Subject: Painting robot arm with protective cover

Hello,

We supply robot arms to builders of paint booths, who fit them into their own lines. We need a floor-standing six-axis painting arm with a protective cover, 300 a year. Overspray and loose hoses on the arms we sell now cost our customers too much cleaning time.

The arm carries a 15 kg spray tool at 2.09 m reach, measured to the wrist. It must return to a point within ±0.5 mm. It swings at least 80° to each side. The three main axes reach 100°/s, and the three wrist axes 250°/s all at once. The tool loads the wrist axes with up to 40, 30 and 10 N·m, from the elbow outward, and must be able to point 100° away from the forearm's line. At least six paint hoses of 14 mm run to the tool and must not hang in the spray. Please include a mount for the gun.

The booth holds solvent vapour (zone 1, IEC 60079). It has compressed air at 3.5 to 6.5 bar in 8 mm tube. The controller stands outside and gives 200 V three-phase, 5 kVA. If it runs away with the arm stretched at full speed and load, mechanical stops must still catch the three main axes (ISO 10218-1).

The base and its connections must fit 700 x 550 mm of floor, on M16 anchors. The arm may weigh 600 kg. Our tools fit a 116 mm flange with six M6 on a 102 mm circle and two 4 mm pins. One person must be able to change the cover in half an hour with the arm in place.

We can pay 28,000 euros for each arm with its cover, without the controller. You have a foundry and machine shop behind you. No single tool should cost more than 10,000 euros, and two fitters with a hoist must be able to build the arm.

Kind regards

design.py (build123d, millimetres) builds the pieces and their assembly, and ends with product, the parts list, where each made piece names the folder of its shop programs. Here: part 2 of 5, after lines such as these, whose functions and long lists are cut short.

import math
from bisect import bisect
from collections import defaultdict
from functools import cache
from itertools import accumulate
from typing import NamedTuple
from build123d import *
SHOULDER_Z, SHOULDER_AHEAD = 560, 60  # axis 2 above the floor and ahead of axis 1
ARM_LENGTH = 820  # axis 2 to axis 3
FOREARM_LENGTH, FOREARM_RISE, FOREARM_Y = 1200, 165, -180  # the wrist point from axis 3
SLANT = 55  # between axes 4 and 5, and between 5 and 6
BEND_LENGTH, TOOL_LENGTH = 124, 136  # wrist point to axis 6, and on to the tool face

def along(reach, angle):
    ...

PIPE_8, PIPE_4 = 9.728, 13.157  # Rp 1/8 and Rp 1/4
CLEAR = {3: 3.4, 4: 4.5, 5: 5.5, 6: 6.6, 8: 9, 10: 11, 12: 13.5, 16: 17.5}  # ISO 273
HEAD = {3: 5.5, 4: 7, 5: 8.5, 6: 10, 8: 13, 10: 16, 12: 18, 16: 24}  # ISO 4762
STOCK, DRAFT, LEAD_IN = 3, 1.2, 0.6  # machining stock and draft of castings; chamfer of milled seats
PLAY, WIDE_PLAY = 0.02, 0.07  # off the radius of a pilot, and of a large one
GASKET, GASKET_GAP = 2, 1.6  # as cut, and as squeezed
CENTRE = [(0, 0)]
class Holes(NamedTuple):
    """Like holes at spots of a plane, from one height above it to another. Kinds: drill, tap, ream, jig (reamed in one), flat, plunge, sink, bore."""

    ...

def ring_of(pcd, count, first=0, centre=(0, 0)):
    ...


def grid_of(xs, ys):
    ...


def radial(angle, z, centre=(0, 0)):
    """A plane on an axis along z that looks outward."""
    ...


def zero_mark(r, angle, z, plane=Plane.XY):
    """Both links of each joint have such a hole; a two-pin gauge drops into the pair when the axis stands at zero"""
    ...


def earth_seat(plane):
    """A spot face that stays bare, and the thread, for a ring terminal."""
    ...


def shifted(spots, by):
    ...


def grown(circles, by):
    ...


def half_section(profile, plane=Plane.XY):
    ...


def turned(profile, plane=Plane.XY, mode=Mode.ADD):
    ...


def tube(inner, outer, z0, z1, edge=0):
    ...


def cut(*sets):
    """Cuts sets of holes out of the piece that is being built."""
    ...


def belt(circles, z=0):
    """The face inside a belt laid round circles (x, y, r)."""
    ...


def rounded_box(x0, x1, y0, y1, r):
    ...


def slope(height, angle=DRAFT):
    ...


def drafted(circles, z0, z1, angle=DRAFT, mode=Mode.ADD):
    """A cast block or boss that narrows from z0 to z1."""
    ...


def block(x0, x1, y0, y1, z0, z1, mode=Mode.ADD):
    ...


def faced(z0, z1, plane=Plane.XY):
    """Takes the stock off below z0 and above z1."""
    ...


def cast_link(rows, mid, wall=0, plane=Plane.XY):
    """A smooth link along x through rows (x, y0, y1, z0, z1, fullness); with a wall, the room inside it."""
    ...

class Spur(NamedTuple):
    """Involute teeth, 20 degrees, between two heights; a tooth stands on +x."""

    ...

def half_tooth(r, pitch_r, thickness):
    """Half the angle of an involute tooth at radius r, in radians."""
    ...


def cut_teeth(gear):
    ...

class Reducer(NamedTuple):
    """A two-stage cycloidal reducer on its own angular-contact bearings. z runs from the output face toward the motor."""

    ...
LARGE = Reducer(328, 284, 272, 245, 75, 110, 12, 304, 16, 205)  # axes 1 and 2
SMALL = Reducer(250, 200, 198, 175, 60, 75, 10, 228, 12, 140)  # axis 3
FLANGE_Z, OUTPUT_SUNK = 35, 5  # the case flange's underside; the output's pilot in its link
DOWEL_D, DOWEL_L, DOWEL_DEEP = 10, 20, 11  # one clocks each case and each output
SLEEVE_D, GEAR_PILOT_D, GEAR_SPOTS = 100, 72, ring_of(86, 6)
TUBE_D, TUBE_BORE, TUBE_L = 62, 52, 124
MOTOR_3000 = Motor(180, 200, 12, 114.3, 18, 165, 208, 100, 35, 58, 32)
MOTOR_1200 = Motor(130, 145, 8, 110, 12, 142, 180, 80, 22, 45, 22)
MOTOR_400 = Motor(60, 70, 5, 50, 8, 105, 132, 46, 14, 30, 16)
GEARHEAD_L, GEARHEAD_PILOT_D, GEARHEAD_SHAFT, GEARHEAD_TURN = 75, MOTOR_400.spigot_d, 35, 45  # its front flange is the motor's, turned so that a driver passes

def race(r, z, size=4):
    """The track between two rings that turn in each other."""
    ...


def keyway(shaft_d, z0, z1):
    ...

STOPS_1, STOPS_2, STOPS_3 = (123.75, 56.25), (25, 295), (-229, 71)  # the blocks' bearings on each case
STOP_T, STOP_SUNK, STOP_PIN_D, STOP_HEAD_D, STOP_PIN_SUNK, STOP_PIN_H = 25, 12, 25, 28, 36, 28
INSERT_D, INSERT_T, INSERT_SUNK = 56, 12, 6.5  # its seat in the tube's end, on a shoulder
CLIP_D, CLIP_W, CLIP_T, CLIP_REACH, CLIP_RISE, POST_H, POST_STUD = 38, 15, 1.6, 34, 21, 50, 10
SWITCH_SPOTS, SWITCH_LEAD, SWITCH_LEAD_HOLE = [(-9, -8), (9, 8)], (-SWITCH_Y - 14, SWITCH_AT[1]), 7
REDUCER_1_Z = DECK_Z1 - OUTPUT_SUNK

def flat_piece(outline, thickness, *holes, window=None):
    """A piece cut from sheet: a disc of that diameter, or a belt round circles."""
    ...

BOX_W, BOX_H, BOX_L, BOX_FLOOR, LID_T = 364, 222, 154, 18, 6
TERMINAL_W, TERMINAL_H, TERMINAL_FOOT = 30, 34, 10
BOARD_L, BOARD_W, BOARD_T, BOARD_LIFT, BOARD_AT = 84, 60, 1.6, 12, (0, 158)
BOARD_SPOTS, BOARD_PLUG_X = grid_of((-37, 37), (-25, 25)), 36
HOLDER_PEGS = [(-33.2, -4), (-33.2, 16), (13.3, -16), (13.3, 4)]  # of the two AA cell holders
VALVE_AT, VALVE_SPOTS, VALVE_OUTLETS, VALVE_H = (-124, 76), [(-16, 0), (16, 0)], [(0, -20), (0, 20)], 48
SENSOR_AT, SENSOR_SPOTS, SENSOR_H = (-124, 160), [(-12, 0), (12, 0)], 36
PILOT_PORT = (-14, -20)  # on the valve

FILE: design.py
def make_terminal_block(ways, feet):
    half = sum(ways) / 2
    row = [end - width / 2 - half for end, width in zip(accumulate(ways), ways)]
    with BuildPart() as terminals:
        block(-TERMINAL_W / 2, TERMINAL_W / 2, -half - TERMINAL_FOOT, half + TERMINAL_FOOT, 0, 6)
        block(-TERMINAL_W / 2, TERMINAL_W / 2, -half, half, 0, TERMINAL_H)
        cut(Holes("flat", CLEAR[4], feet, 0, 6), *(Holes("flat", 0.6 * width, grid_of((-11, 11), [y]), TERMINAL_H, TERMINAL_H - 4) for y, width in zip(row, ways)))
    return terminals.part


def make_master_valve():
    with BuildPart() as valve:
        extrude(belt(rounded_box(-25, 25, -38, 38, 4), -VALVE_H), VALVE_H, (0, 0, 1))
        for outlet in VALVE_OUTLETS:
            turned(tube(0, 8, 0, LID_T + 4), Plane((*outlet, 0)))
        cut(Holes("tap", 6, VALVE_SPOTS, 0, -12), Holes("flat", 10, VALVE_OUTLETS, LID_T + 4, -20), Holes("flat", 16, CENTRE, -VALVE_H, 14 - VALVE_H),
            Holes("flat", PIPE_4, [PILOT_PORT], -VALVE_H, 11 - VALVE_H))
    return valve.part


def make_pressure_switch():
    with BuildPart() as switch:
        extrude(belt(rounded_box(-20, 20, -16, 16, 4), -SENSOR_H), SENSOR_H, (0, 0, 1))
        turned(tube(0, 4, 0, LID_T + 2))  # the reference port: the back of the diaphragm is open to the booth
        cut(Holes("tap", 6, SENSOR_SPOTS, 0, -12), Holes("flat", 4, CENTRE, LID_T + 2, -14))
    return switch.part


def make_battery_board():
    with BuildPart() as board:
        block(-BOARD_L / 2, BOARD_L / 2, -BOARD_W / 2, BOARD_W / 2, 0, BOARD_T)
        cut(Holes("flat", 3.2, BOARD_SPOTS, 0, BOARD_T), Holes("flat", 2.6, HOLDER_PEGS, 0, BOARD_T))
    return board.part


def make_overrun_switch():
    with BuildPart() as switch:
        extrude(belt(rounded_box(-17, 17, -15, 15, 3)), 34, (0, 0, 1))
        cut(Holes("flat", CLEAR[4], SWITCH_SPOTS, 0, 34))
    return switch.part


def make_switch_head():
    with BuildPart() as head:
        block(-16, 2, 15, 36, 16, 34)
        block(-28, 16, 36, 43, 14, 34)
        block(-28, -16, 41, 45, 2, 20)
        turned(tube(0, 8, 45, 56, 1), Plane((-22, 0, 8), z_dir=(0, 1, 0)))
    return head.part


# ---------------------------------------------------------------- cast motor covers: the sealing face is z = 0
class Cover(NamedTuple):
    dome: list
    flange: list
    spots: list
    height: float
    edge: float
    seat_d: float = 16
    pad: tuple = ()  # a boss that runs up one side
    wall: float = 7


COVER_FLANGE, COVER_DRAFT = 11, 1.5


def eared(dome, spots, height, edge):
    return Cover(dome, grown(dome, 4) + [(x, y, 10) for x, y in spots], spots, height, edge)


def cover_holes(cover):
    return [Holes("drill", CLEAR[6], cover.spots, 0, COVER_FLANGE + 3), Holes("flat", cover.seat_d, cover.spots, COVER_FLANGE + 3, COVER_FLANGE)]


def dome_of(cover, inset):
    with BuildPart() as dome:
        drafted(grown(cover.dome, -inset), -STOCK, cover.height - inset, COVER_DRAFT)
        fillet(dome.edges().group_by(Axis.Z)[-1], cover.edge - inset)
    return dome.part


def cover_form(cover):
    with BuildPart() as form:
        add(dome_of(cover, 0))
        drafted(cover.flange, -STOCK, COVER_FLANGE + 2, 2)
        flange_top = form.faces().filter_by(Plane.XY).filter_by_position(Axis.Z, COVER_FLANGE, COVER_FLANGE + 3)[0]
        fillet(flange_top.inner_wires()[0].edges(), 2.5)
        if cover.pad:
            drafted(cover.pad, -STOCK, cover.height - STOCK)
    return form.part


def cast_cover(cover, *holes):
    with BuildPart() as piece:
        add(cover_form(cover))
        add(dome_of(cover, cover.wall), mode=Mode.SUBTRACT)
        faced(0, cover.height + 1)
        cut(*cover_holes(cover), *holes)
    return piece.part


def cover_gasket(cover, inset=None):
    return flat_piece(cover.flange, GASKET, (CLEAR[6], cover.spots), window=grown(cover.dome, -(inset or cover.wall)))


# ---------------------------------------------------------------- turret
WHEEL_1, PINION_1 = Spur(2.5, 104, 0, 20), Spur(2.5, 40, -45, -23)
RIM_R, RIM_Z, PARTING_Z, TABLE_Z, PAD_Z, ROOF_Z = 186, REDUCER_1_Z + LARGE.seat, 295, 322, 325, 305
MOTOR_1_BEARING = 20
MOTOR_1_AT = along(WHEEL_1.radius + PINION_1.radius, MOTOR_1_BEARING)
ARM_FACE = 35  # the lower arm's near face, from axis 1
UPRIGHT_R, UPRIGHT_FAR, UPRIGHT_NEAR, LEDGE_Z = 170, LARGE.seat - ARM_FACE - OUTPUT_SUNK, 95, 332
SHOULDER = Plane((-SHOULDER_AHEAD, 0, SHOULDER_Z), x_dir=(1, 0, 0), z_dir=(0, -1, 0))
DUCT_BEARING, DUCT_D, DUCT_AT = -72, 34, (58, -192.5)  # joins the junction room to motor case 2
COVER_1 = eared(rounded_box(-79, 79, -79, 79, 43), [(-12, -91), (34, -91), (-34, 91), (34, 91)], 206, 36)._replace(pad=rounded_box(-47, 47, 42, 82.5, 7), wall=6)
COVER_2 = eared([(0, 0, 128), (*along(168, DUCT_BEARING), 60)],
                [along(139, DUCT_BEARING + a) for a in (70, 125, 180, 235, 290)] + [along(207, DUCT_BEARING + a) for a in (-18.5, 18.5)], 226, 44)
MOTOR_PAD = shifted(grown(COVER_1.flange, 1), MOTOR_1_AT)
# Motor 1 is plugged through a hole in its cover; the cap that carries the conduit's gland then slides down the leads and over the plugs.
ENTRY_Y, ENTRY_Z, ENTRY_D, CAP_D, CAP_T, CAP_H, CAP_SPOTS = 77, MOTOR_1200.sockets[0][2] - GASKET_GAP, 54, 80, 5, 26, ring_of(70, 4, 45)
ENTRY = Plane((0, ENTRY_Y, ENTRY_Z), x_dir=(1, 0, 0), z_dir=(0, 1, 0))
COVER_1_HOLES = [Holes("bore", CAP_D + 2, CENTRE, 4, 0, ENTRY), Holes("bore", ENTRY_D, CENTRE, 0, -12, ENTRY), Holes("tap", 4, CAP_SPOTS, 0, -11, ENTRY)]
ENTRY_CAP = [(ENTRY_D / 2 - 3, -3, 0.5), (ENTRY_D / 2 - WIDE_PLAY, -3, 0.6), (ENTRY_D / 2 - WIDE_PLAY, 0), (CAP_D / 2, 0, 0.5), (CAP_D / 2, CAP_T, 0.5), (ENTRY_D / 2 + 2, CAP_T),
             (ENTRY_D / 2 + 2, CAP_H, 1.5), (14, CAP_H), (14, CAP_H - 7), (ENTRY_D / 2 - 3, CAP_H - 7)]
ENTRY_CAP_HOLES = [Holes("drill", CLEAR[4], CAP_SPOTS, CAP_T, -1), Holes("tap", 32, CENTRE, CAP_H, CAP_H - 10)]
# No lead leaves the purge. A junction room is cast over the turret's tube; from its lid a rigid duct bends round into the lower arm, on axis 2,
# where a V-ring seals it against the turning shoulder lid, and a conduit goes to the entry cap.
HARNESS_DUCT_D, HARNESS_DUCT_WALL, HARNESS_DUCT_R, DUCT_BEND_Y, DUCT_MOUTH_Y = 50, 2, 105, 162, 136
CONDUIT_D, CONDUIT_WALL, CONDUIT_R, CONDUIT_BEND_Y, CONDUIT_AT = 25, 1.5, 50, 200, (50, 0)
GLAND_SEAL = tube(CONDUIT_D / 2 - 0.5, CONDUIT_D / 2 + 2.5, 8, 20)  # the cap nut squeezes it onto the conduit
JUNCTION_Y, JUNCTION_BACK, JUNCTION_LID_T = 44, UPRIGHT_FAR + 5, 20
JUNCTION_Z = SHOULDER_Z - math.sqrt((2 * HARNESS_DUCT_R) ** 2 - SHOULDER_AHEAD ** 2)
JUNCTION = Plane((0, JUNCTION_Y, JUNCTION_Z), x_dir=(1, 0, 0), z_dir=(0, 1, 0))
JUNCTION_ROOM, JUNCTION_SPOTS = [(-3, 0, 27), (38, 0, 27)], [(-33, 24), (68, 24), (68, -24), (-39, -8)]
JUNCTION_SEAT = rounded_box(-105, 96, TABLE_Z + 2, TABLE_Z + 87, 25)
JUNCTION_LID = grown(JUNCTION_ROOM, 6.5) + [(x, y, 8) for x, y in JUNCTION_SPOTS]
JUNCTION_LID_HOLES = [Holes("bore", HARNESS_DUCT_D + 0.2, CENTRE, 0, JUNCTION_LID_T + 0.5), Holes("tap", 32, [CONDUIT_AT], JUNCTION_LID_T, -3),
                      Holes("drill", CLEAR[6], JUNCTION_SPOTS, 0, JUNCTION_LID_T + 0.5)]
DUCT_FOOT_Y, CONDUIT_FOOT_Y, CONDUIT_END_Y = JUNCTION_Y + GASKET_GAP + INSERT_T, JUNCTION_Y + GASKET_GAP + JUNCTION_LID_T, MOTOR_1_AT[1] + ENTRY_Y + CAP_H
CONDUIT_SPAN = MOTOR_1_AT[0] - CONDUIT_AT[0], JUNCTION_Z - PAD_Z - GASKET_GAP - ENTRY_Z
V_RING_H, DUCT_PLAY = 7, 2.5  # the duct's end may stand so far off the axis
DUCT_BORE_R = HARNESS_DUCT_D / 2 - HARNESS_DUCT_WALL
DUCT_BUSH = [(DUCT_BORE_R - 1.2, -10), (DUCT_BORE_R - 0.1, -10, 0.4), (DUCT_BORE_R - 0.1, 0), (DUCT_BORE_R + 4, 0), (DUCT_BORE_R + 4, 6, 1.5),
             (DUCT_BORE_R - 1, 6, 1.5), (DUCT_BORE_R - 2.5, 0), (DUCT_BORE_R - 2.5, -5)]
# Axis 1's grease is pumped in under the reducer, rises through it and through the gear room, and leaves at the roof, above the teeth.
VENT_Z, EYE_Z, PORT_2_SPOTS = ROOF_Z + 1, 276, [along(106, DUCT_BEARING + a) for a in (90, 270)]
SKIRT_EARTH = Plane.XZ.offset(RIM_R - 2).location * Pos(0, EYE_Z)
DOG_Z, DOG_ANGLES = 236, (50.7, -138.3)  # trip the overrun switch just beyond +-90 degrees


DOG_HOLES = [Holes("jig", 10, CENTRE, RIM_R, RIM_R - 20, radial(angle, DOG_Z)) for angle in DOG_ANGLES]
TURRET_JIG_HOLES = [
    *DOG_HOLES, zero_mark(RIM_R, 90, DOG_Z + 4), zero_mark(UPRIGHT_R, 0, UPRIGHT_FAR + 10, SHOULDER),
    *(Holes("tap", 12, CENTRE, RIM_R, RIM_R - 22, radial(angle, EYE_Z)) for angle in (60, 180, 300)),  # for swivel eyes
    Holes("tap", 6, JUNCTION_SPOTS, 0, -15, JUNCTION)]
REDUCER_2_SEAT = Holes("flat", 2 * UPRIGHT_R + 2, CENTRE, UPRIGHT_FAR - STOCK - 1, UPRIGHT_FAR, SHOULDER)
TURRET_HOLES = [
    Holes("bore", LARGE.spigot_d, CENTRE, RIM_Z, REDUCER_1_Z + LARGE.height + 2),
    Holes("tap", 12, LARGE.case_spots(STOPS_1[0]), RIM_Z, RIM_Z + 24),
    Holes("ream", DOWEL_D, LARGE.case_dowel(STOPS_1[0]), RIM_Z, RIM_Z + DOWEL_DEEP),
    Holes("bore", TUBE_D, CENTRE, ROOF_Z, ROOF_Z + 12),
    Holes("bore", INSERT_D, CENTRE, ROOF_Z + 12, JUNCTION_Z - 6),
    Holes("bore", MOTOR_1200.spigot_d, [MOTOR_1_AT], PAD_Z, PAD_Z - 50),
    Holes("tap", 8, MOTOR_1200.spots(MOTOR_1_AT), PAD_Z, PAD_Z - 15),
    Holes("tap", 6, shifted(COVER_1.spots, MOTOR_1_AT), PAD_Z, PAD_Z - 15),
    Holes("bore", LARGE.spigot_d, CENTRE, UPRIGHT_FAR, UPRIGHT_FAR + 37, SHOULDER),
    Holes("tap", 12, LARGE.case_spots(STOPS_2[0]), UPRIGHT_FAR, UPRIGHT_FAR + 24, SHOULDER),
    Holes("ream", DOWEL_D, LARGE.case_dowel(STOPS_2[0]), UPRIGHT_FAR, UPRIGHT_FAR + DOWEL_DEEP, SHOULDER),
    Holes("bore", MOTOR_3000.spigot_d, CENTRE, UPRIGHT_NEAR, UPRIGHT_FAR + 38, SHOULDER),
    Holes("bore", DUCT_D, [DUCT_AT], UPRIGHT_NEAR, JUNCTION_BACK - 1, SHOULDER),
    Holes("tap", 12, MOTOR_3000.spots(turn=DUCT_BEARING), UPRIGHT_NEAR, UPRIGHT_NEAR - 25, SHOULDER),
    Holes("tap", 6, COVER_2.spots, UPRIGHT_NEAR, UPRIGHT_NEAR - 15, SHOULDER),
    Holes("tap", PIPE_8, PORT_2_SPOTS, UPRIGHT_NEAR, UPRIGHT_NEAR - 23, SHOULDER),
    Holes("flat", 20, [(0, VENT_Z)], -RIM_R - 2, 2 - RIM_R, Plane.XZ),
    Holes("tap", PIPE_8, [(0, VENT_Z)], 2 - RIM_R, 14 - RIM_R, Plane.XZ),
    Holes("drill", 6, [(0, VENT_Z)], 2 - RIM_R, 62 - RIM_R, Plane.XZ),
    *earth_seat(Plane(SKIRT_EARTH))]


def upright_blank(y0, y1):
    """The turret's round-topped wall as cast, between two faces at its top."""
    drop, top = SHOULDER_Z - PARTING_Z, SHOULDER_Z + UPRIGHT_R
    foot, lean, flank = UPRIGHT_R / math.cos(math.radians(DRAFT)) + slope(drop), slope(top - PARTING_Z), along(UPRIGHT_R, DRAFT)
    with BuildPart() as wall:
        with BuildSketch(SHOULDER):
            with BuildLine():
                Polyline(flank, (foot, -drop), (-foot, -drop), (-flank[0], flank[1]))
                ThreePointArc(flank, (0, UPRIGHT_R), (-flank[0], flank[1]))
            make_face()
        extrude(amount=200, both=True)
        with BuildSketch(Plane.YZ):
            Polygon((y0 - lean, PARTING_Z), (y1 + lean, PARTING_Z), (y1, top + 1), (y0, top + 1), align=None)
        extrude(amount=400, both=True, mode=Mode.INTERSECT)
    return wall.part


def turret_casting():
    room = LARGE.spigot_d / 2 - STOCK
    with BuildPart() as casting:
        add(upright_blank(-UPRIGHT_NEAR - STOCK, 0))
        faced(UPRIGHT_FAR - STOCK, 200, SHOULDER)
        drafted([(0, 0, RIM_R + 1), (-216, -86, 26), (-216, -40, 26), *grown(MOTOR_PAD, 2)], PARTING_Z, TABLE_Z, 2)
        drafted(MOTOR_PAD, TABLE_Z - 1, PAD_Z + STOCK, 3)
        junction = grown(JUNCTION_LID, 1.5) + [(x, y + 10, 9.5) for x, y in JUNCTION_SPOTS[:2]]
        extrude(JUNCTION * belt(junction, STOCK), STOCK + JUNCTION_Y + JUNCTION_BACK, -JUNCTION.z_dir)
        extrude(JUNCTION * belt(JUNCTION_ROOM, STOCK), STOCK + JUNCTION_Y + JUNCTION_BACK, -JUNCTION.z_dir, mode=Mode.SUBTRACT)
        drafted([(0, 0, RIM_R)], PARTING_Z, RIM_Z - STOCK)
        drafted([(*MOTOR_1_AT, MOTOR_1200.spigot_d / 2 + 12)], PARTING_Z, PAD_Z - 62, 3)
        turned([(0, RIM_Z - STOCK), (room, RIM_Z - STOCK), (room - 1, ROOF_Z, 3), (0, ROOF_Z)], mode=Mode.SUBTRACT)
        turned([(0, UPRIGHT_FAR - STOCK), (room, UPRIGHT_FAR - STOCK), (room - 1, UPRIGHT_FAR + 40, 2), (0, UPRIGHT_FAR + 40)], SHOULDER, Mode.SUBTRACT)
    return casting.part


def make_turret():
    with BuildPart() as turret:
        add(turret_casting())
        block(-300, 130, -130, -UPRIGHT_NEAR, LEDGE_Z, 800, Mode.SUBTRACT)
        extrude(Plane.XZ * belt(JUNCTION_SEAT, -JUNCTION_Y), 2 * STOCK, JUNCTION.z_dir, mode=Mode.SUBTRACT)
        extrude(belt(grown(MOTOR_PAD, 1), PAD_Z), STOCK + 1, (0, 0, 1), mode=Mode.SUBTRACT)
        faced(RIM_Z, 800)
        cut(REDUCER_2_SEAT, *TURRET_HOLES, *TURRET_JIG_HOLES)
    return turret.part


def make_turret_motor_cover():
    return cast_cover(COVER_1, *COVER_1_HOLES)


def make_entry_cap():
    return turned_piece(ENTRY_CAP, *ENTRY_CAP_HOLES)


def make_junction_lid():
    with BuildPart() as lid:
        add(flat_piece(JUNCTION_LID, JUNCTION_LID_T))
        cut(*JUNCTION_LID_HOLES)
    return lid.part


def make_junction_gasket():
    return flat_piece(JUNCTION_LID, GASKET, (CLEAR[6], JUNCTION_SPOTS), window=JUNCTION_ROOM)


def make_harness_duct():
    rise, span = DUCT_BEND_Y - DUCT_FOOT_Y, 2 * HARNESS_DUCT_R
    with BuildPart() as duct:
        with BuildLine(Plane.XZ):
            Line((0, 0), (0, rise))
            ThreePointArc((0, rise), (HARNESS_DUCT_R, rise + HARNESS_DUCT_R), (span, rise))
            Line((span, rise), (span, DUCT_MOUTH_Y - DUCT_FOOT_Y))
        with BuildSketch():
            Circle(HARNESS_DUCT_D / 2)
            Circle(DUCT_BORE_R, mode=Mode.SUBTRACT)
        sweep()
    return duct.part


def make_motor_conduit():
    top, span = CONDUIT_BEND_Y - CONDUIT_FOOT_Y + CONDUIT_R, math.hypot(*CONDUIT_SPAN)
    with BuildPart() as conduit:
        with BuildLine(Plane.XZ):
            FilletPolyline((0, 0), (0, top), (span, top), (span, CONDUIT_END_Y - CONDUIT_FOOT_Y), radius=CONDUIT_R)
        with BuildSketch():
            Circle(CONDUIT_D / 2)
            Circle(CONDUIT_D / 2 - CONDUIT_WALL, mode=Mode.SUBTRACT)
        sweep()
    return conduit.part


def make_duct_bush():
    return turned_piece(DUCT_BUSH)


def make_duct_seal():
    """Its lip lies on z = 0, and the purge presses it there."""
    r = HARNESS_DUCT_D / 2 - 0.6
    return turned_piece([(r, 1.5), (r + 1, 1.5), (r + 5.5, -0.3), (r + 6, 0.4), (r + 1.5, 2.6), (r + 5, 3), (r + 4, V_RING_H), (r, V_RING_H)])


def make_turret_motor_gasket():
    return cover_gasket(COVER_1)


def make_shoulder_motor_cover():
    return cast_cover(COVER_2)


def make_shoulder_motor_gasket():
    return cover_gasket(COVER_2)


WEB, PINION_HUB_D, PINION_TOP, SET_SCREW_Z = 7, 40, -8, -15.5
WHEEL_HOLES = [Holes("drill", CLEAR[6], GEAR_SPOTS, 0, WEB + 1)]
WHEEL_1_HOLES = [Holes("drill", 40, ring_of(180, 8), 0, WEB + 1)]  # less inertia at 1,140 rpm, and a way for the grease
PINION_HOLES = [Holes("tap", 6, CENTRE, PINION_HUB_D / 2, 8, radial(90, SET_SCREW_Z))]
TUBE_R, TUBE_SEAL_Z, TUBE_GROOVE_R, TUBE_GROOVE_W = TUBE_D / 2 + 0.045, 10, 29.85, 2.1  # pressed in; an X-ring keeps the reducer's grease in
CABLE_TUBE = [(TUBE_BORE / 2, 7), (TUBE_BORE / 2 + 1.5, 0, 1.8), (TUBE_R, 0, 0.5),  # flared where the leads leave it
              (TUBE_R, TUBE_SEAL_Z - TUBE_GROOVE_W / 2), (TUBE_GROOVE_R, TUBE_SEAL_Z - TUBE_GROOVE_W / 2),
              (TUBE_GROOVE_R, TUBE_SEAL_Z + TUBE_GROOVE_W / 2), (TUBE_R, TUBE_SEAL_Z + TUBE_GROOVE_W / 2), (TUBE_R, TUBE_L, 0.5),
              (INSERT_D / 2, TUBE_L, 0.5), (INSERT_D / 2, TUBE_L - INSERT_SUNK), (TUBE_BORE / 2, TUBE_L - INSERT_SUNK)]


def wheel_profile(gear):
    rim = gear.radius - 4.5 * gear.module
    return [(GEAR_PILOT_D / 2, 0, 0.6), (gear.tip, 0), (gear.tip, gear.end), (rim, gear.end, 1), (rim, WEB), (GEAR_PILOT_D / 2, WEB, 0.6)]


def pinion_profile(gear):
    bore, hub = MOTOR_1200.shaft_d / 2, PINION_HUB_D / 2
    return [(bore, gear.start, 0.5), (gear.tip, gear.start), (gear.tip, gear.end), (hub, gear.end), (hub, PINION_TOP, 1), (bore, PINION_TOP, 0.5)]


def centre_gear(gear, *holes):
    with BuildPart() as wheel:
        turned(wheel_profile(gear))
        cut(*WHEEL_HOLES, *holes)
        cut_teeth(gear)
    return wheel.part


def motor_pinion(gear):
    with BuildPart() as pinion:
        turned(pinion_profile(gear))
        keyway(MOTOR_1200.shaft_d, gear.start, PINION_TOP)
        cut(*PINION_HOLES)
        cut_teeth(gear)
    return pinion.part


def make_turret_gear():
    return centre_gear(WHEEL_1, *WHEEL_1_HOLES)


def make_turret_pinion():
    return motor_pinion(PINION_1)


def turned_piece(profile, *holes, teeth=None):
    with BuildPart() as piece:
        turned(profile)
        cut(*holes)
        if teeth:
            cut_teeth(teeth)
    return piece.part


def make_cable_tube():
    return turned_piece(CABLE_TUBE)


# ---------------------------------------------------------------- lower arm: x from axis 2 to axis 3, y rearward, z to the far side
ARM_ROWS = [(70, -120, 118, 42, 142, 3.5), (170, -116, 84, 42, 142, 3.5), (270, -106, 64, 42, 140, 3.5), (430, -90, 60, 44, 134, 3.5),
            (600, -64, 74, 44, 130, 3.5), (700, -76, 90, 42, 128, 3.5), (770, -100, 102, 42, 128, 3.5)]
ARM_WALL, ARM_PARTING, HUB_FLOOR, HUB_WALL, HUB_LID_T = 12, 90, 62, 20, 4


class Hub(NamedTuple):
    x: float
    r: float
    top: float
    reducer: Reducer
    pin_bearing: float
    lid_turn: float

    @property
    def pin(self):
        return shifted([along(self.reducer.case_pcd / 2, self.pin_bearing)], (self.x, 0))[0]

    def lid_spots(self, x=0):
        return ring_of(2 * self.r - HUB_WALL - 1, 12, self.lid_turn, (x, 0))


HUB_2, HUB_3, ARM_EARTH = Hub(0, 150, 150, LARGE, -45, 22.5), Hub(ARM_LENGTH, 122, 136, SMALL, 180, 15), (40, -50)
ARM_BOSSES, ARM_BOSS_Z = [(290, -20), (540, 0)], 148  # for eye bolts, and then for the clamps of the paint hoses
ARM_MARKS = [zero_mark(hub.r, 90, ARM_FACE + 14, Plane((hub.x, 0, 0))) for hub in (HUB_2, HUB_3)]
POST_AT, SLEEVE_EARTH = (70, CLIP_REACH), Plane((620, 6, ARM_FACE + 1), x_dir=(1, 0, 0), z_dir=(0, 0, -1))
ARM_HOLES = [
    *(holes for hub in (HUB_2, HUB_3) for holes in (
        Holes("bore", hub.reducer.output_d, [(hub.x, 0)], ARM_FACE, ARM_FACE + OUTPUT_SUNK),
        Holes("drill", CLEAR[hub.reducer.thread], hub.reducer.output_spots((hub.x, 0)), ARM_FACE + OUTPUT_SUNK, HUB_FLOOR + 2),
        Holes("ream", DOWEL_D, hub.reducer.output_dowel(hub.x), ARM_FACE + OUTPUT_SUNK, ARM_FACE + OUTPUT_SUNK + DOWEL_DEEP),
        Holes("ream", STOP_PIN_D, [hub.pin], ARM_FACE, ARM_FACE + STOP_PIN_SUNK),
        Holes("flat", 22, hub.reducer.output_spots((hub.x, 0)), HUB_FLOOR + 2, HUB_FLOOR - 1),
        Holes("tap", 6, hub.lid_spots(hub.x), hub.top, hub.top - 12))),
    Holes("bore", TUBE_D, [(ARM_LENGTH, 0)], ARM_FACE + OUTPUT_SUNK, HUB_FLOOR + 2),
    Holes("tap", 8, ARM_BOSSES, ARM_BOSS_Z, ARM_BOSS_Z - 12),
    *earth_seat(SLEEVE_EARTH),
    Holes("tap", 6, [POST_AT], HUB_FLOOR - 1, HUB_FLOOR - POST_STUD - 3),
    Holes("flat", 24, [ARM_EARTH, POST_AT], HUB_FLOOR + 2, HUB_FLOOR - 1),
    Holes("tap", 5, [ARM_EARTH], HUB_FLOOR - 1, HUB_FLOOR - 12)]


def lower_arm_form():
    with BuildPart() as form:
        add(cast_link(ARM_ROWS, ARM_PARTING))
        for hub in (HUB_2, HUB_3):
            low, high = ARM_FACE - STOCK, hub.top + STOCK
            turned([(0, low), (hub.r - slope(ARM_PARTING - low), low), (hub.r, ARM_PARTING), (hub.r - slope(high - ARM_PARTING), high), (0, high)],
                   Plane((hub.x, 0, 0), x_dir=(1 if hub.x else -1, 0, 0)))
            drafted([(*hub.pin, STOP_PIN_D + 2)], ARM_PARTING, low, 2)
        for boss in ARM_BOSSES:
            drafted([(*boss, 16)], ARM_PARTING, ARM_BOSS_Z, 4)
        drafted([(SLEEVE_EARTH.origin.X, SLEEVE_EARTH.origin.Y, 15)], ARM_PARTING, ARM_FACE - 1, 4)
    return form.part


def lower_arm_core():
    with BuildPart() as core:
        add(cast_link(ARM_ROWS, ARM_PARTING, ARM_WALL))
        for hub in (HUB_2, HUB_3):
            at = Plane((hub.x, 0, 0), x_dir=(1 if hub.x else -1, 0, 0))
            turned(tube(0, hub.r - 4, 0, HUB_FLOOR + 1), at, Mode.SUBTRACT)
            turned([(0, HUB_FLOOR + 1), (hub.r - HUB_WALL - 2, HUB_FLOOR + 1), (hub.r - HUB_WALL, hub.top + STOCK), (0, hub.top + STOCK)], at)
            turned(tube(0, STOP_PIN_D - 2, 0, ARM_FACE + STOP_PIN_SUNK + 12), Plane((*hub.pin, 0)), Mode.SUBTRACT)
    return core.part


def make_lower_arm():
    with BuildPart() as arm:
        add(lower_arm_form())
        add(lower_arm_core(), mode=Mode.SUBTRACT)
        faced(ARM_FACE, HUB_2.top)
        cut(Holes("flat", 2 * HUB_3.r + 4, [(HUB_3.x, 0)], HUB_2.top, HUB_3.top), *ARM_HOLES, *ARM_MARKS)
    return arm.part


def make_shoulder_lid():
    """The V-ring's track on its inner face is polished, left bare and greased."""
    return flat_piece(2 * HUB_2.r - 4, HUB_LID_T, (CLEAR[6], HUB_2.lid_spots()), (HARNESS_DUCT_D + 2 * DUCT_PLAY, CENTRE))


def make_shoulder_lid_gasket():
    return flat_piece(2 * HUB_2.r - 4, GASKET, (CLEAR[6], HUB_2.lid_spots()), window=2 * (HUB_2.r - HUB_WALL))


def make_elbow_lid():
    return flat_piece(2 * HUB_3.r - 4, HUB_LID_T, (CLEAR[6], HUB_3.lid_spots()))


def make_elbow_lid_gasket():
    return flat_piece(2 * HUB_3.r - 4, GASKET, (CLEAR[6], HUB_3.lid_spots()), window=2 * (HUB_3.r - HUB_WALL))


# ---------------------------------------------------------------- elbow housing: z along axis 3 to the near side, -x along the forearm
WHEEL_3, PINION_3 = Spur(2, 84, 0, 20), Spur(2, 26, -45, -23)
MOTOR_3_BEARING = 200
MOTOR_3_AT = along(WHEEL_3.radius + PINION_3.radius, MOTOR_3_BEARING)
DRUM_R, DRUM_Z, TUB_Z, GEAR_ROOM_Z, MOTOR_3_Z, TUB_RIM_Z = 130, SMALL.seat - ARM_FACE - OUTPUT_SUNK, 40, 76, 96, 304
TUB, TUB_WALL = [(0, 0, 136), (*MOTOR_3_AT, 108)], 18
ROOT_R, ROOT_DROP, ROOT_BORE, ROOT_X, BARREL_END = 120, 30, 208, -215, 104  # the forearm's flange, below axis 4
BARREL = Plane((0, FOREARM_RISE - ROOT_DROP, -FOREARM_Y), x_dir=(0, -1, 0), z_dir=(1, 0, 0))
ROOT_SPOTS, ROOT_DOWEL = ring_of(224, 10, 18), [(-112, 0)]
COVER_3 = Cover(grown(TUB, -21), grown(TUB, -2), [along(126, MOTOR_3_BEARING + a) for a in (80, 130, 180, 230, 280)]
                + shifted([along(98, MOTOR_3_BEARING + a) for a in (-68, 0, 68)], MOTOR_3_AT), 36, 20, 13)
PORT_3_SPOTS = [(45, -62), (70, 20)]
HOOD_EARTH = Plane((-150, BARREL.origin.Y, -FOREARM_Y - ROOT_R + 2), x_dir=(1, 0, 0), z_dir=(0, 0, -1))

ELBOW_HOLES = [
    Holes("bore", SMALL.spigot_d, CENTRE, DRUM_Z, DRUM_Z + 17),
    Holes("tap", 10, SMALL.case_spots(STOPS_3[0]), DRUM_Z, DRUM_Z + 23),
    Holes("ream", DOWEL_D, SMALL.case_dowel(STOPS_3[0]), DRUM_Z, DRUM_Z + DOWEL_DEEP),
    Holes("bore", TUBE_D, CENTRE, GEAR_ROOM_Z, GEAR_ROOM_Z + 14),
    Holes("bore", INSERT_D, CENTRE, GEAR_ROOM_Z + 14, MOTOR_3_Z + STOCK + 1),
    Holes("bore", MOTOR_1200.spigot_d, [MOTOR_3_AT], MOTOR_3_Z, MOTOR_3_Z - 46),
    Holes("tap", 8, MOTOR_1200.spots(MOTOR_3_AT, MOTOR_3_BEARING), MOTOR_3_Z, MOTOR_3_Z - 15),
    Holes("tap", PIPE_8, PORT_3_SPOTS, MOTOR_3_Z + STOCK, GEAR_ROOM_Z - 3),
    Holes("tap", 6, COVER_3.spots, TUB_RIM_Z, TUB_RIM_Z - 15),
    *earth_seat(HOOD_EARTH),
    Holes("bore", ROOT_BORE, CENTRE, ROOT_X, ROOT_X + 18, BARREL),
    Holes("tap", 8, ROOT_SPOTS, ROOT_X, ROOT_X + 18, BARREL),
    Holes("ream", 6, ROOT_DOWEL, ROOT_X, ROOT_X + 9, BARREL)]
MOTOR_3_SEAT = Holes("flat", 170, [MOTOR_3_AT], MOTOR_3_Z + 2 * STOCK, MOTOR_3_Z)
ELBOW_MARK = zero_mark(TUB[0][2] - 2, 0, TUB_Z + 14)


def domed(r, start, end, edge):
    with BuildPart() as barrel:
        turned(tube(0, r, start, end), BARREL)
        fillet(barrel.edges().sort_by(Axis.X)[-1], edge)
    return barrel.part


def elbow_form():
    with BuildPart() as form:
        drafted(TUB, -FOREARM_Y, TUB_Z)
        drafted(TUB, -FOREARM_Y, TUB_RIM_Z + STOCK)
        drafted([(0, 0, DRUM_R)], TUB_Z, DRUM_Z - STOCK)
        add(domed(ROOT_R, ROOT_X - STOCK, BARREL_END, 70))
    return form.part


def elbow_core():
    room = SMALL.spigot_d / 2 - STOCK
    with BuildPart() as core:
        extrude(belt(grown(TUB, -TUB_WALL), MOTOR_3_Z + STOCK), TUB_RIM_Z - MOTOR_3_Z, (0, 0, 1))
        fillet(core.edges().group_by(Axis.Z)[0], 4)
        add(domed(ROOT_BORE / 2 - 2, ROOT_X - STOCK, BARREL_END - 14, 56))
        turned([(0, DRUM_Z - STOCK), (room, DRUM_Z - STOCK), (room - 2, GEAR_ROOM_Z, 3), (0, GEAR_ROOM_Z)])
    return core.part


def make_elbow_housing():
    with BuildPart() as housing:
        add(elbow_form())
        add(elbow_core(), mode=Mode.SUBTRACT)
        faced(DRUM_Z, 400)
        extrude(belt(grown(TUB, 2), TUB_RIM_Z), 10, (0, 0, 1), mode=Mode.SUBTRACT)
        faced(ROOT_X, 400, BARREL)
        cut(MOTOR_3_SEAT, *ELBOW_HOLES, ELBOW_MARK)
    return housing.part


def make_elbow_cover():
    return cast_cover(COVER_3)


def make_elbow_cover_gasket():
    return cover_gasket(COVER_3, -3)


def make_elbow_gear():
    return centre_gear(WHEEL_3)


def make_elbow_pinion():
    return motor_pinion(PINION_3)


# ---------------------------------------------------------------- forearm and its three drive shafts: z from the wrist point
# Each wheel is 1 narrower than the one before, so that they meet their pinions in turn as the wrist goes on. A 50 hob clears the roll gear's collar.
ROLL_TEETH, BEND_TEETH, TWIST_TEETH = Spur(1.5, 86, 98, 121), Spur(1.5, 70, 127, 149), Spur(1.5, 56, 155, 176)
WRIST_WHEELS, SHAFT_BEARINGS = (ROLL_TEETH, BEND_TEETH, TWIST_TEETH), (0, -67, 73)
SCISSORS = Spur(1.5, 20, 0, 5.2)  # the sprung half of each pinion
SHAFT_SPOTS = [along(wheel.radius + SCISSORS.radius, bearing) for wheel, bearing in zip(WRIST_WHEELS, SHAFT_BEARINGS)]
PLATE_Z0, PLATE_Z1, BELL_R, GEAR_ROOM_R = 182, 212, 109, 90
FOREARM_FLANGE, PILOT_D, PILOT_H = 15, 192, 3  # at both ends
BULKHEAD_Z1 = FOREARM_LENGTH + ROOT_X
BULKHEAD_Z0, GEARHEAD_Z, COLLAR_Z = BULKHEAD_Z1 - 15, BULKHEAD_Z1 + PILOT_H, PLATE_Z1 + PILOT_H
WRIST_PCD, WRIST_HEAD_Z, PLATE_HEAD_Z = 204, PLATE_Z0 - 50, PLATE_Z0 + 10
WRIST_SPOTS = ring_of(WRIST_PCD, 12)[1:]  # eleven screws; the roll pinion takes the twelfth place
WRIST_DOWEL, *BEARING_PLATE_SPOTS = ring_of(WRIST_PCD, 12, 165)  # the plate stays on the forearm when the wrist comes off
FOREARM_ROWS = [(218, -92, 102, -92, 92, 2), (257, -85, 102, -91, 91, 2), (345, -56, 102, -88, 88, 2), (440, -46, 102, -87, 87, 2),
                (700, -46, 102, -87, 87, 2), (850, -58, 115, -92, 92, 2), (962, -70, 130, -100, 100, 2)]
FOREARM_WALL, FOREARM_PLANE = 7, Plane((0, 0, 0), x_dir=(0, 0, 1), z_dir=(0, 1, 0))
ROOT = Plane((ROOT_DROP, 0, 0))
# The paint hoses lie along the forearm's back, clamped to two pads, and slant down through a long, trimmed window to the guide plate.
HOSE_WINDOW, WINDOW_XS, TRIM_T, TRIM_LIP = [(0, 290, 30), (0, 350, 30)], (-90, -30), 2, 5
HOSE_PADS, HOSE_PAD_X = (480, 660), -56
FOREARM_HOLES = [
    Holes("bore", PILOT_D, CENTRE, PLATE_Z1, COLLAR_Z + 1),
    Holes("tap", 5, BEARING_PLATE_SPOTS, PLATE_Z1, PLATE_Z1 + 11.5),
    Holes("ream", 5, [WRIST_DOWEL], PLATE_Z1, PLATE_Z1 + 7),
    Holes("tap", 6, [(0, z + side * 20) for z in HOSE_PADS for side in (1, -1)], HOSE_PAD_X, HOSE_PAD_X + 11, Plane.YZ),
    Holes("bore", PILOT_D, CENTRE, BULKHEAD_Z0, BULKHEAD_Z0 - PILOT_H - 1, ROOT),
    Holes("drill", CLEAR[8], ROOT_SPOTS, BULKHEAD_Z0, BULKHEAD_Z0 - FOREARM_FLANGE - 2, ROOT),
    Holes("ream", 6, ROOT_DOWEL, BULKHEAD_Z0, BULKHEAD_Z0 - 9, ROOT)]
BULKHEAD_SHAFTS = shifted(SHAFT_SPOTS, (-ROOT_DROP, 0))
GEARHEAD_SPOTS = [spot for at in BULKHEAD_SHAFTS for spot in MOTOR_400.spots(at, GEARHEAD_TURN)]
BULKHEAD = [(0, BULKHEAD_Z0 - PILOT_H), (PILOT_D / 2 - WIDE_PLAY, BULKHEAD_Z0 - PILOT_H, 0.6), (PILOT_D / 2 - WIDE_PLAY, BULKHEAD_Z0), (ROOT_R, BULKHEAD_Z0, 0.6),
            (ROOT_R, BULKHEAD_Z1, 0.6), (ROOT_BORE / 2 - WIDE_PLAY, BULKHEAD_Z1), (ROOT_BORE / 2 - WIDE_PLAY, GEARHEAD_Z, 0.6), (0, GEARHEAD_Z)]
BULKHEAD_HOLES = [
    Holes("bore", GEARHEAD_PILOT_D, BULKHEAD_SHAFTS, GEARHEAD_Z, BULKHEAD_Z0 - PILOT_H - 0.5),
    Holes("tap", 5, GEARHEAD_SPOTS, GEARHEAD_Z, GEARHEAD_Z - 13.5),
    Holes("drill", CLEAR[8], ROOT_SPOTS, BULKHEAD_Z1, BULKHEAD_Z0 - 0.5),
    Holes("ream", 6, ROOT_DOWEL, BULKHEAD_Z1, BULKHEAD_Z0 - 1)]
HOSE_BORE, LINER_BORE, COLLAR_D, COLLAR_T, GUIDE_T, LINER_SPOTS = 66, 61, 86, 4, 5, ring_of(76, 3)
BORE_R = HOSE_BORE / 2
LINER_R, BORE_SEAL_R, BORE_SEAL_W, SLEEVE_SEAL_Z = BORE_R - 0.25, 31.5, 3, TWIST_TEETH.end - 6
QUILL_D, NEEDLE_D, NEEDLE_L, NEEDLE_SHAFT_R = 35, 26, 16, 10  # a needle bearing HK2016 stands right behind each pinion
JOURNAL_R, BALL_R, BALL_W = 8.5, 15, 7  # and a bearing 6903 in the quill's rear end
BALL_Z = PLATE_Z1 - BALL_W
BEARING_PLATE = [(LINER_R + 0.1, PLATE_Z0 - PILOT_H, 0.6), (GEAR_ROOM_R - WIDE_PLAY, PLATE_Z0 - PILOT_H, 0.6), (GEAR_ROOM_R - WIDE_PLAY, PLATE_Z0), (BELL_R, PLATE_Z0, 0.6),
                 (BELL_R, PLATE_Z1, 0.6), (PILOT_D / 2 - WIDE_PLAY, PLATE_Z1), (PILOT_D / 2 - WIDE_PLAY, COLLAR_Z, 0.6), (LINER_R + 0.1, COLLAR_Z, 0.6)]
BEARING_PLATE_HOLES = [
    Holes("bore", QUILL_D, SHAFT_SPOTS, PLATE_Z0 - PILOT_H, PLATE_Z1),
    Holes("bore", 2 * BALL_R - 3, SHAFT_SPOTS, COLLAR_Z, PLATE_Z1 - 1),
    Holes("tap", 5, WRIST_SPOTS, PLATE_Z0, PLATE_Z0 + 12),
    Holes("flat", HEAD[5] + 1, BEARING_PLATE_SPOTS, PLATE_Z0, PLATE_HEAD_Z),
    Holes("drill", CLEAR[5], BEARING_PLATE_SPOTS, PLATE_Z1, PLATE_HEAD_Z - 1),
    Holes("ream", 5, [WRIST_DOWEL], PLATE_Z1, PLATE_Z0 - 1),
    Holes("tap", 4, LINER_SPOTS, COLLAR_Z, PLATE_Z1 - 10)]


def bore_seal_groove(z):
    """The groove for a lip seal in a liner's outside, run through toward +z."""
    return [(LINER_R, z - BORE_SEAL_W / 2), (BORE_SEAL_R, z - BORE_SEAL_W / 2), (BORE_SEAL_R, z + BORE_SEAL_W / 2), (LINER_R, z + BORE_SEAL_W / 2)]


HOSE_SLEEVE = [(LINER_BORE / 2, 92, 0.4), (LINER_R - 0.5, 92, 0.4), (LINER_R - 0.5, SLEEVE_SEAL_Z - 8), (LINER_R, SLEEVE_SEAL_Z - 6), *bore_seal_groove(SLEEVE_SEAL_Z),
               (LINER_R, COLLAR_Z), (COLLAR_D / 2, COLLAR_Z, 0.4), (COLLAR_D / 2, COLLAR_Z + COLLAR_T, 0.4), (LINER_BORE / 2, COLLAR_Z + COLLAR_T, 1)]
HOSE_SLEEVE_HOLES = [Holes("drill", CLEAR[4], LINER_SPOTS, COLLAR_Z + COLLAR_T, COLLAR_Z - 0.5)]
SHAFT_D, SHAFT_WALL, SHAFT_BORE, SHAFT_PIN_D = 22, 3.5, 16, 5
TAIL_Z0, TAIL_Z1 = PLATE_Z1 - 0.5, PLATE_Z1 + 30
TAIL_R, SHAFT_PIN_Z = SHAFT_BORE / 2 + 0.02, PLATE_Z1 + 20  # the press fit on the pinion's tail carries 100 N m; the pin secures it
# A backlash-free jaw coupling, size 19, joins each gearhead to its shaft: it yields 0.5 in length and 1 degree, against 0.15 and 0.02. Its keyed hub passes through
# the bulkhead with the gearhead and plugs in blind. The slit hub holds 65 N m on the tube, against 41 at most; its screw is driven through the forearm's wall.
COUPLING_D, COUPLING_HUB, JAW_GAP, JAW_L, JAW_R, HUB_SLIT, HUB_CHEEK = 40, 25, 16, 14, 12, 1.5, 6
COUPLING_Z = GEARHEAD_Z - GEARHEAD_SHAFT
SHAFT_END = COUPLING_Z - JAW_GAP
SHAFT_SEAT = Holes("jig", SHAFT_BORE, CENTRE, PLATE_Z1, TAIL_Z1 + 3)
COUPLING_PLACES = [Pos(*spot, COUPLING_Z) * Rot(0, 0, bearing - 90) for spot, bearing in zip(SHAFT_SPOTS, SHAFT_BEARINGS)]
HUB_SCREW = Plane((15, 0, -JAW_GAP - COUPLING_HUB / 2), x_dir=(1, 0, 0), z_dir=(0, 1, 0))
KEY_WAYS_IN = [Holes("drill", 9, CENTRE, 52, COUPLING_D / 2, Plane(place * HUB_SCREW.location)) for place in COUPLING_PLACES]
COUPLING_TAP = Holes("flat", 8, CENTRE, COUPLING_D / 2, 4, radial(0, COUPLING_HUB / 2))
# Two C-springs between a pin of the pinion and a pin of its sprung half are spread by 0.6, and take up the backlash with 2.4 N m.
SPRING_R, SPRING_W, SPRING_T, SPRING_PIN_D, SPRING_PIN_L, PIN_ANGLE, EYE_ANGLE = 9.7, 5, 0.8, 3, 6, 26, 24.2
HALF_T, SPRING_ZS = 6.9, (SCISSORS.end + 0.05, SCISSORS.end + SPRING_T + 0.1)
SCISSORS_HALF = [(5, 0, 0.3), (SCISSORS.tip, 0), (SCISSORS.tip, SCISSORS.end), (7, SCISSORS.end), (7, HALF_T, 0.3), (5, HALF_T, 0.5)]
SCISSORS_HOLES = [Holes("drill", SPRING_PIN_D, [along(SPRING_R, -PIN_ANGLE)], SCISSORS.end, -0.5)]
# Out of mesh the halves overlap by 0.8. A ramp 1.1 wide on that flank of each tooth lets the wheel wind them up as it slides in.
RAMP_LINE, RAMP_R, RAMP_ANGLE = [(13.5, -1.65), (17, -0.6)], 1.3, 30


def cross_hole(d):
    return Holes("drill", SHAFT_PIN_D, CENTRE, d / 2, -d / 2, radial(90, SHAFT_PIN_Z))


def pinion_teeth(wheel):
    return Spur(SCISSORS.module, SCISSORS.teeth, wheel.start + 6, wheel.end + 1)


def pinion_shaft_profile(wheel):
    front, teeth = wheel.start - 1, pinion_teeth(wheel)
    return [(0, front - 4), (4.98, front - 4, 0.5), (4.98, front - 1.1), (4, front - 1.1), (4, front - 0.05), (4.98, front - 0.05), (4.98, teeth.start),
            (teeth.tip, teeth.start), (teeth.tip, teeth.end), (NEEDLE_SHAFT_R, teeth.end), (NEEDLE_SHAFT_R, BALL_Z, 0.5),
            (JOURNAL_R, BALL_Z), (JOURNAL_R, TAIL_Z0 - 0.5), (TAIL_R, TAIL_Z0), (TAIL_R, TAIL_Z1, 0.6), (0, TAIL_Z1)]


def pinion_shaft_holes(wheel):
    face = pinion_teeth(wheel).start
    return [Holes("drill", SPRING_PIN_D, [along(SPRING_R, PIN_ANGLE)], face, face + 5), cross_hole(2 * TAIL_R)]


def quill_front(wheel):
    return pinion_teeth(wheel).end + 1


def quill_profile(wheel):
    front, outside = quill_front(wheel), QUILL_D / 2 + 0.025  # pressed into the plate
    seat = NEEDLE_D / 2 - 0.01  # N6, which sizes the drawn cup
    ball_seat = BALL_R + 0.015  # F7, which the plate's grip closes to the bearing's size
    return [(seat, front, 0.5), (outside, front, 1), (outside, PLATE_Z1, 0.6), (ball_seat, PLATE_Z1, 0.3), (ball_seat, BALL_Z), (seat, BALL_Z)]


def forearm_skin(depth):
    return cast_link(FOREARM_ROWS, 0, depth, FOREARM_PLANE)


def hose_window(by=0):
    return Solid.extrude(Plane.YZ * belt(grown(HOSE_WINDOW, by), WINDOW_XS[0]), (WINDOW_XS[1] - WINDOW_XS[0], 0, 0))


def forearm_form():
    with BuildPart() as form:
        add(forearm_skin(0))
        turned(tube(0, BELL_R, PLATE_Z1 - STOCK, PLATE_Z1 + FOREARM_FLANGE))
        turned(tube(0, ROOT_R, BULKHEAD_Z0 - FOREARM_FLANGE, BULKHEAD_Z0 + STOCK), ROOT)
        for z in HOSE_PADS:
            extrude(FOREARM_PLANE * belt(rounded_box(z - 34, z + 34, HOSE_PAD_X, HOSE_PAD_X + 24, 5)), 12, both=True, taper=DRAFT)
    return form.part


def make_forearm():
    with BuildPart() as forearm:
        add(forearm_form())
        add([forearm_skin(FOREARM_WALL), hose_window()], mode=Mode.SUBTRACT)
        faced(PLATE_Z1, BULKHEAD_Z0)
        cut(*FOREARM_HOLES, *KEY_WAYS_IN)
    return forearm.part


def make_window_trim():
    wall = (hose_window(2 * TRIM_LIP) - hose_window() & forearm_skin(0)) - forearm_skin(FOREARM_WALL)
    with BuildPart() as trim:
        add(hose_window(TRIM_LIP) - hose_window(-TRIM_T))
        add(forearm_skin(-TRIM_T), mode=Mode.INTERSECT)
        add([forearm_skin(FOREARM_WALL + TRIM_T), wall], mode=Mode.SUBTRACT)
    return trim.part


def make_bulkhead():
    return turned_piece(BULKHEAD, *BULKHEAD_HOLES)


def make_bearing_plate():
    return turned_piece(BEARING_PLATE, *BEARING_PLATE_HOLES)


def make_roll_quill():
    return turned_piece(quill_profile(ROLL_TEETH))


def make_bend_quill():
    return turned_piece(quill_profile(BEND_TEETH))


def make_twist_quill():
    return turned_piece(quill_profile(TWIST_TEETH))


def make_hose_sleeve():
    return turned_piece(HOSE_SLEEVE, *HOSE_SLEEVE_HOLES)


def make_bore_seal():
    """Its two lips spread toward +z."""
    inner, outer, middle, half = BORE_SEAL_R, BORE_R, (BORE_SEAL_R + BORE_R) / 2, BORE_SEAL_W / 2 - 0.1
    return turned_piece([(inner, -half), (outer - 0.2, -half), (outer + 0.2, half), (outer - 0.3, half), (middle, 0), (inner + 0.3, half), (inner - 0.2, half)])


def make_guide_plate():
    return flat_piece(COLLAR_D, GUIDE_T, (CLEAR[4], LINER_SPOTS), (16, ring_of(42, 6, 30) + CENTRE))


def make_drive_shaft():
    return turned_piece(tube(SHAFT_D / 2 - SHAFT_WALL, SHAFT_D / 2, PLATE_Z1, SHAFT_END), SHAFT_SEAT, cross_hole(SHAFT_D))


def jaws(inner, z0, z1, angles, width=30):
    for angle in angles:
        revolve(half_section(tube(inner, COUPLING_D / 2, z0, z1), Plane.XY.rotated((0, 0, angle - width / 2))), Axis.Z, width)


def make_coupling():
    with BuildPart() as hub:
        turned(tube(MOTOR_400.shaft_d / 2, COUPLING_D / 2, 0, COUPLING_HUB))
        jaws(JAW_R, -JAW_L, 0, range(0, 360, 120))
        keyway(MOTOR_400.shaft_d, 0, COUPLING_HUB)
        cut(COUPLING_TAP)
    return hub.part


def make_coupling_spider():
    with BuildPart() as spider:  # its legs are preloaded between the jaws, and soft nubs keep the hubs apart
        turned(tube(9, JAW_R - 0.3, 1 - JAW_GAP, -1))
        jaws(JAW_R - 1, 1 - JAW_GAP, -1, range(30, 360, 60), 31)
        for nub in ring_of(JAW_R + COUPLING_D / 2, 6, 30):
            turned(tube(0, 1.5, -JAW_GAP, 0), Plane((*nub, 0)))
    return spider.part


def make_shaft_hub():
    with BuildPart() as hub:
        turned(tube(0, COUPLING_D / 2, -JAW_GAP - COUPLING_HUB, -JAW_GAP))
        jaws(JAW_R, -JAW_GAP, JAW_L - JAW_GAP, range(60, 360, 120))
        block(0, COUPLING_D, -HUB_SLIT / 2, HUB_SLIT / 2, -JAW_GAP - COUPLING_HUB, 0, Mode.SUBTRACT)
        cut(Holes("bore", SHAFT_D + 2 * PLAY, CENTRE, -JAW_GAP - COUPLING_HUB, -JAW_GAP), Holes("flat", HEAD[6] + 0.5, CENTRE, COUPLING_D / 2, HUB_CHEEK, HUB_SCREW),
            Holes("flat", CLEAR[6], CENTRE, HUB_CHEEK, 0, HUB_SCREW), Holes("flat", 6, CENTRE, 0, -COUPLING_D / 2, HUB_SCREW))
    return hub.part


def pinion_shaft(wheel):
    teeth = pinion_teeth(wheel)
    with BuildPart() as ramp:
        drafted([(*end, RAMP_R) for end in RAMP_LINE], teeth.start, teeth.start + 2.2, RAMP_ANGLE)
    with BuildPart() as pinion:
        add(turned_piece(pinion_shaft_profile(wheel), *pinion_shaft_holes(wheel), teeth=teeth))
        add([Rot(0, 0, 360 * k / teeth.teeth) * ramp.part for k in range(teeth.teeth)], mode=Mode.SUBTRACT)
    return pinion.part


def make_roll_pinion():
    return pinion_shaft(ROLL_TEETH)


def make_bend_pinion():
    return pinion_shaft(BEND_TEETH)


def make_twist_pinion():
    return pinion_shaft(TWIST_TEETH)


def make_scissors_gear():
    return turned_piece(SCISSORS_HALF, *SCISSORS_HOLES, teeth=SCISSORS)


def make_scissors_spring():
    with BuildPart() as spring:
        add(flat_piece(2 * SPRING_R + SPRING_W, SPRING_T, (SPRING_PIN_D, [along(SPRING_R, side * EYE_ANGLE) for side in (1, -1)]), window=2 * SPRING_R - SPRING_W))
        block(0, 2 * SPRING_R, -0.75, 0.75, 0, SPRING_T, Mode.SUBTRACT)
    return spring.part


def make_shaft_bearing_inner():
    return turned_piece([(JOURNAL_R, 0, 0.3), (10.6, 0), *race(10.6, BALL_W / 2, 1.5), (10.6, BALL_W), (JOURNAL_R, BALL_W, 0.3)])


def make_shaft_bearing_outer():
    return turned_piece([(10.64, 0.3), (13, 0.3), (13, 0), (BALL_R, 0, 0.3), (BALL_R, BALL_W, 0.3), (13, BALL_W), (13, BALL_W - 0.3), (10.64, BALL_W - 0.3),
                         *race(10.64, BALL_W / 2, 1.5)[::-1]])


def make_needle_bearing():
    lip, track = NEEDLE_SHAFT_R + 0.4, NEEDLE_SHAFT_R + PLAY
    cup = NEEDLE_D / 2 + 0.02
    return turned_piece([(lip, 0), (cup, 0, 0.6), (cup, NEEDLE_L, 0.6), (lip, NEEDLE_L), (track, NEEDLE_L - 1.7), (track, 1.7)])


# ---------------------------------------------------------------- hollow wrist: each piece's z runs from the apex of its bevel gears
FACE_Z, RING_Z0, RING_Z1, SEAT_Z, RETAINER_Z = 46, 50, 58, 60, 68  # housing's face, the slim bearings, the seat ring's and retainer's ends
INNER_R, MIDDLE_R, OUTER_R, SECTION = 40, 55, 80, 8  # bores and section of the crossed-roller bearings
SHOULDER_IN, SHOULDER_OUT = 3, 6  # shoulders touch one ring only
# The faces that a set of screws draws together stay a nip apart, so that the screws clamp the bearing's ring. A shim behind each bevel gear is
# picked to set its mesh; where one set of screws holds two rings, the second has a shim that is picked 0.02 tight.
NIP, SHIM = 0.2, 0.5
SHIM_Z, TUBE_Z0 = RING_Z0 - SHIM, RING_Z0 + 2  # each tube meets its bevel gear inside the bearing
ROLL_HOUSING_R, ROLL_ROOM_R, ROLL_PILOT_R, ROLL_PCD = OUTER_R + SHOULDER_IN, 66, 68, 148
ROLL_SPOTS, ROLL_DOWELS = ring_of(ROLL_PCD, 6, 30), ring_of(ROLL_PCD, 2, 60)
BEND_HOUSING_R, BEND_ROOM_R, BEND_PILOT_R, BEND_SPOTS = 62, 50.5, 52, ring_of(114, 6, 30)
SOCKET_Z0, SOCKET_Z1, SOCKET_ANGLES = RETAINER_Z + 1, RETAINER_Z + 17, range(30, 360, 60)  # the bend tube's spigot
SOCKET_SCREW_Z = (SOCKET_Z0 + SOCKET_Z1) / 2
BEVEL_MODULE, BEVEL_FACE, BEVEL_BACKLASH, CONE = 2.5, 7, 0.025, 90 - SLANT / 2  # 0.05 a mesh: 3 minutes of play on axis 5, and 7 on axis 6
CORD, GLAND_DEPTH, GLAND_W = 2.62, 2.45, 3.1  # rotary glands: the X-rings are 3% larger than their shafts and squeezed 6.5%
PIN_D, PIN_L, PIN_DEEP = 4, 12, 6.5  # two dowels carry the torque across each joint of gears, tubes and flange
FLANGE_D, FLANGE_T = 116, 11  # tool flange: six M6 and two 4 H7 pin holes 7 deep
FLANGE_Z0, TOOL_PCD, HUB_PCD = TOOL_LENGTH - FLANGE_T, 102, 76
HUB_END = FLANGE_Z0 + 2
TOOL_SPOTS, TOOL_PINS, HUB_SPOTS, HUB_PINS = ring_of(TOOL_PCD, 6), ring_of(TOOL_PCD, 6, -30)[:2], ring_of(HUB_PCD, 6, 30), ring_of(HUB_PCD, 2)
INPUT_FRONT_R, INPUT_SPOTS = 101, ring_of(189, 8, 22.5)
ROLL_SEAL_Z, BEND_SEAL_Z, TWIST_SEAL_Z = 53.5, 64, FLANGE_Z0 - 7
LINER_LEG, LINER_SEAL_Z, LINER_CAST_R = 37, 34, BORE_R + 0.5
LINER_JOURNAL_R, LINER_JOURNAL_Z, LINER_LEAD_IN = BORE_R - 0.05, 25, 0.4  # each end is a plain bearing in its bevel gear's hardened, ground bore
DOG_POINT_D, DOG_POINT_L, DOG_TIP, DOG_SCREWS = 5.5, 4.2, 34, (40, 20)  # a dog-point screw in each housing's knee keeps the liner in its place
MARK_ANGLE, TWIST_MARK_ANGLE, MARK_Z = 195, 200, FACE_Z - 8


class Bevel(NamedTuple):
    """A hollow straight bevel gear that clamps the inner ring of its bearing."""

    teeth: int
    seat_r: float
    bore_r: float
    recess_z: float

    @property
    def spots(self):
        return ring_of(2 * self.seat_r - 7, 6)

    @property
    def pins(self):
        return ring_of(2 * self.seat_r - 7, 2, 15)

    @property
    def toe(self):
        return 1 - BEVEL_FACE * math.sin(math.radians(CONE)) / (BEVEL_MODULE * self.teeth / 2)

    def heel(self, rise):
        """(r, z) on the back cone, so far above the pitch circle."""
        pitch_r, (c, s) = BEVEL_MODULE * self.teeth / 2, along(1, CONE)
        return pitch_r + rise * c, pitch_r * c / s - rise * s

    def flank(self, rise, side):
        """A point of the gap on +x at the back cone, where the teeth are involute."""
        back_r, (r, z) = BEVEL_MODULE * self.teeth / 2 / math.cos(math.radians(CONE)), self.heel(rise)
        tooth = half_tooth(back_r + rise, back_r, math.pi * BEVEL_MODULE / 2 - BEVEL_BACKLASH) / math.cos(math.radians(CONE))
        return Vector(*along(r, side * (180 / self.teeth - math.degrees(tooth))), z)

    @property
    def profile(self):
        rise_at = lambda r: (r - BEVEL_MODULE * self.teeth / 2) / math.cos(math.radians(CONE))
        recess, neck, end = self.seat_r - 0.4, self.seat_r + SHOULDER_IN, TUBE_Z0 - NIP
        inside = [(INNER_R + SECTION, end, 0.3), (INNER_R + SECTION, SHIM_Z), (self.bore_r, SHIM_Z)] if self.bore_r > BORE_R else [(self.bore_r, end, 0.3)]
        return [(self.bore_r, self.recess_z, 0.5), (recess, self.recess_z), *(tuple(self.toe * v for v in self.heel(rise)) for rise in (rise_at(recess / self.toe), BEVEL_MODULE)),
                self.heel(BEVEL_MODULE), self.heel(rise_at(neck)), (neck, SHIM_Z), (self.seat_r, SHIM_Z), (self.seat_r, end, 0.3), *inside]

    @property
    def holes(self):
        return Holes("drill", CLEAR[3], self.spots, self.recess_z, TUBE_Z0 + 0.5)

    @property
    def pin_holes(self):
        return Holes("ream", PIN_D, self.pins, TUBE_Z0 - NIP, TUBE_Z0 - PIN_DEEP)


TWIST_BEVEL, BEND_BEVEL = Bevel(38, INNER_R, BORE_R, 30), Bevel(50, MIDDLE_R, INNER_R + SHOULDER_OUT, 40)


def bevel_fixings(bevel):
    return [Holes("tap", 3, bevel.spots, TUBE_Z0, TUBE_Z0 + 9), Holes("ream", PIN_D, bevel.pins, TUBE_Z0, TUBE_Z0 + PIN_DEEP)]


def journal(r):
    return [(r, TUBE_Z0, 0.3), (r, RING_Z1), (r + SHOULDER_IN, RING_Z1, 0.5)]


def seal_groove(shaft_r, z):
    """The groove for an X-ring in a bore, run through toward -z."""
    return [(shaft_r + 0.15, z + GLAND_W / 2), (shaft_r + GLAND_DEPTH, z + GLAND_W / 2), (shaft_r + GLAND_DEPTH, z - GLAND_W / 2), (shaft_r + 0.15, z - GLAND_W / 2)]


def seat_ring_profile(r, pilot_r, outer_r):
    return [(r + SHOULDER_OUT, FACE_Z - 2, 0.3), (pilot_r - WIDE_PLAY, FACE_Z - 2, 0.4), (pilot_r - WIDE_PLAY, FACE_Z), (outer_r, FACE_Z, 0.8),
            (outer_r, SEAT_Z, 0.8), (r + SECTION, SEAT_Z, 0.5), (r + SECTION, RING_Z0), (r + SHOULDER_OUT, RING_Z0)]
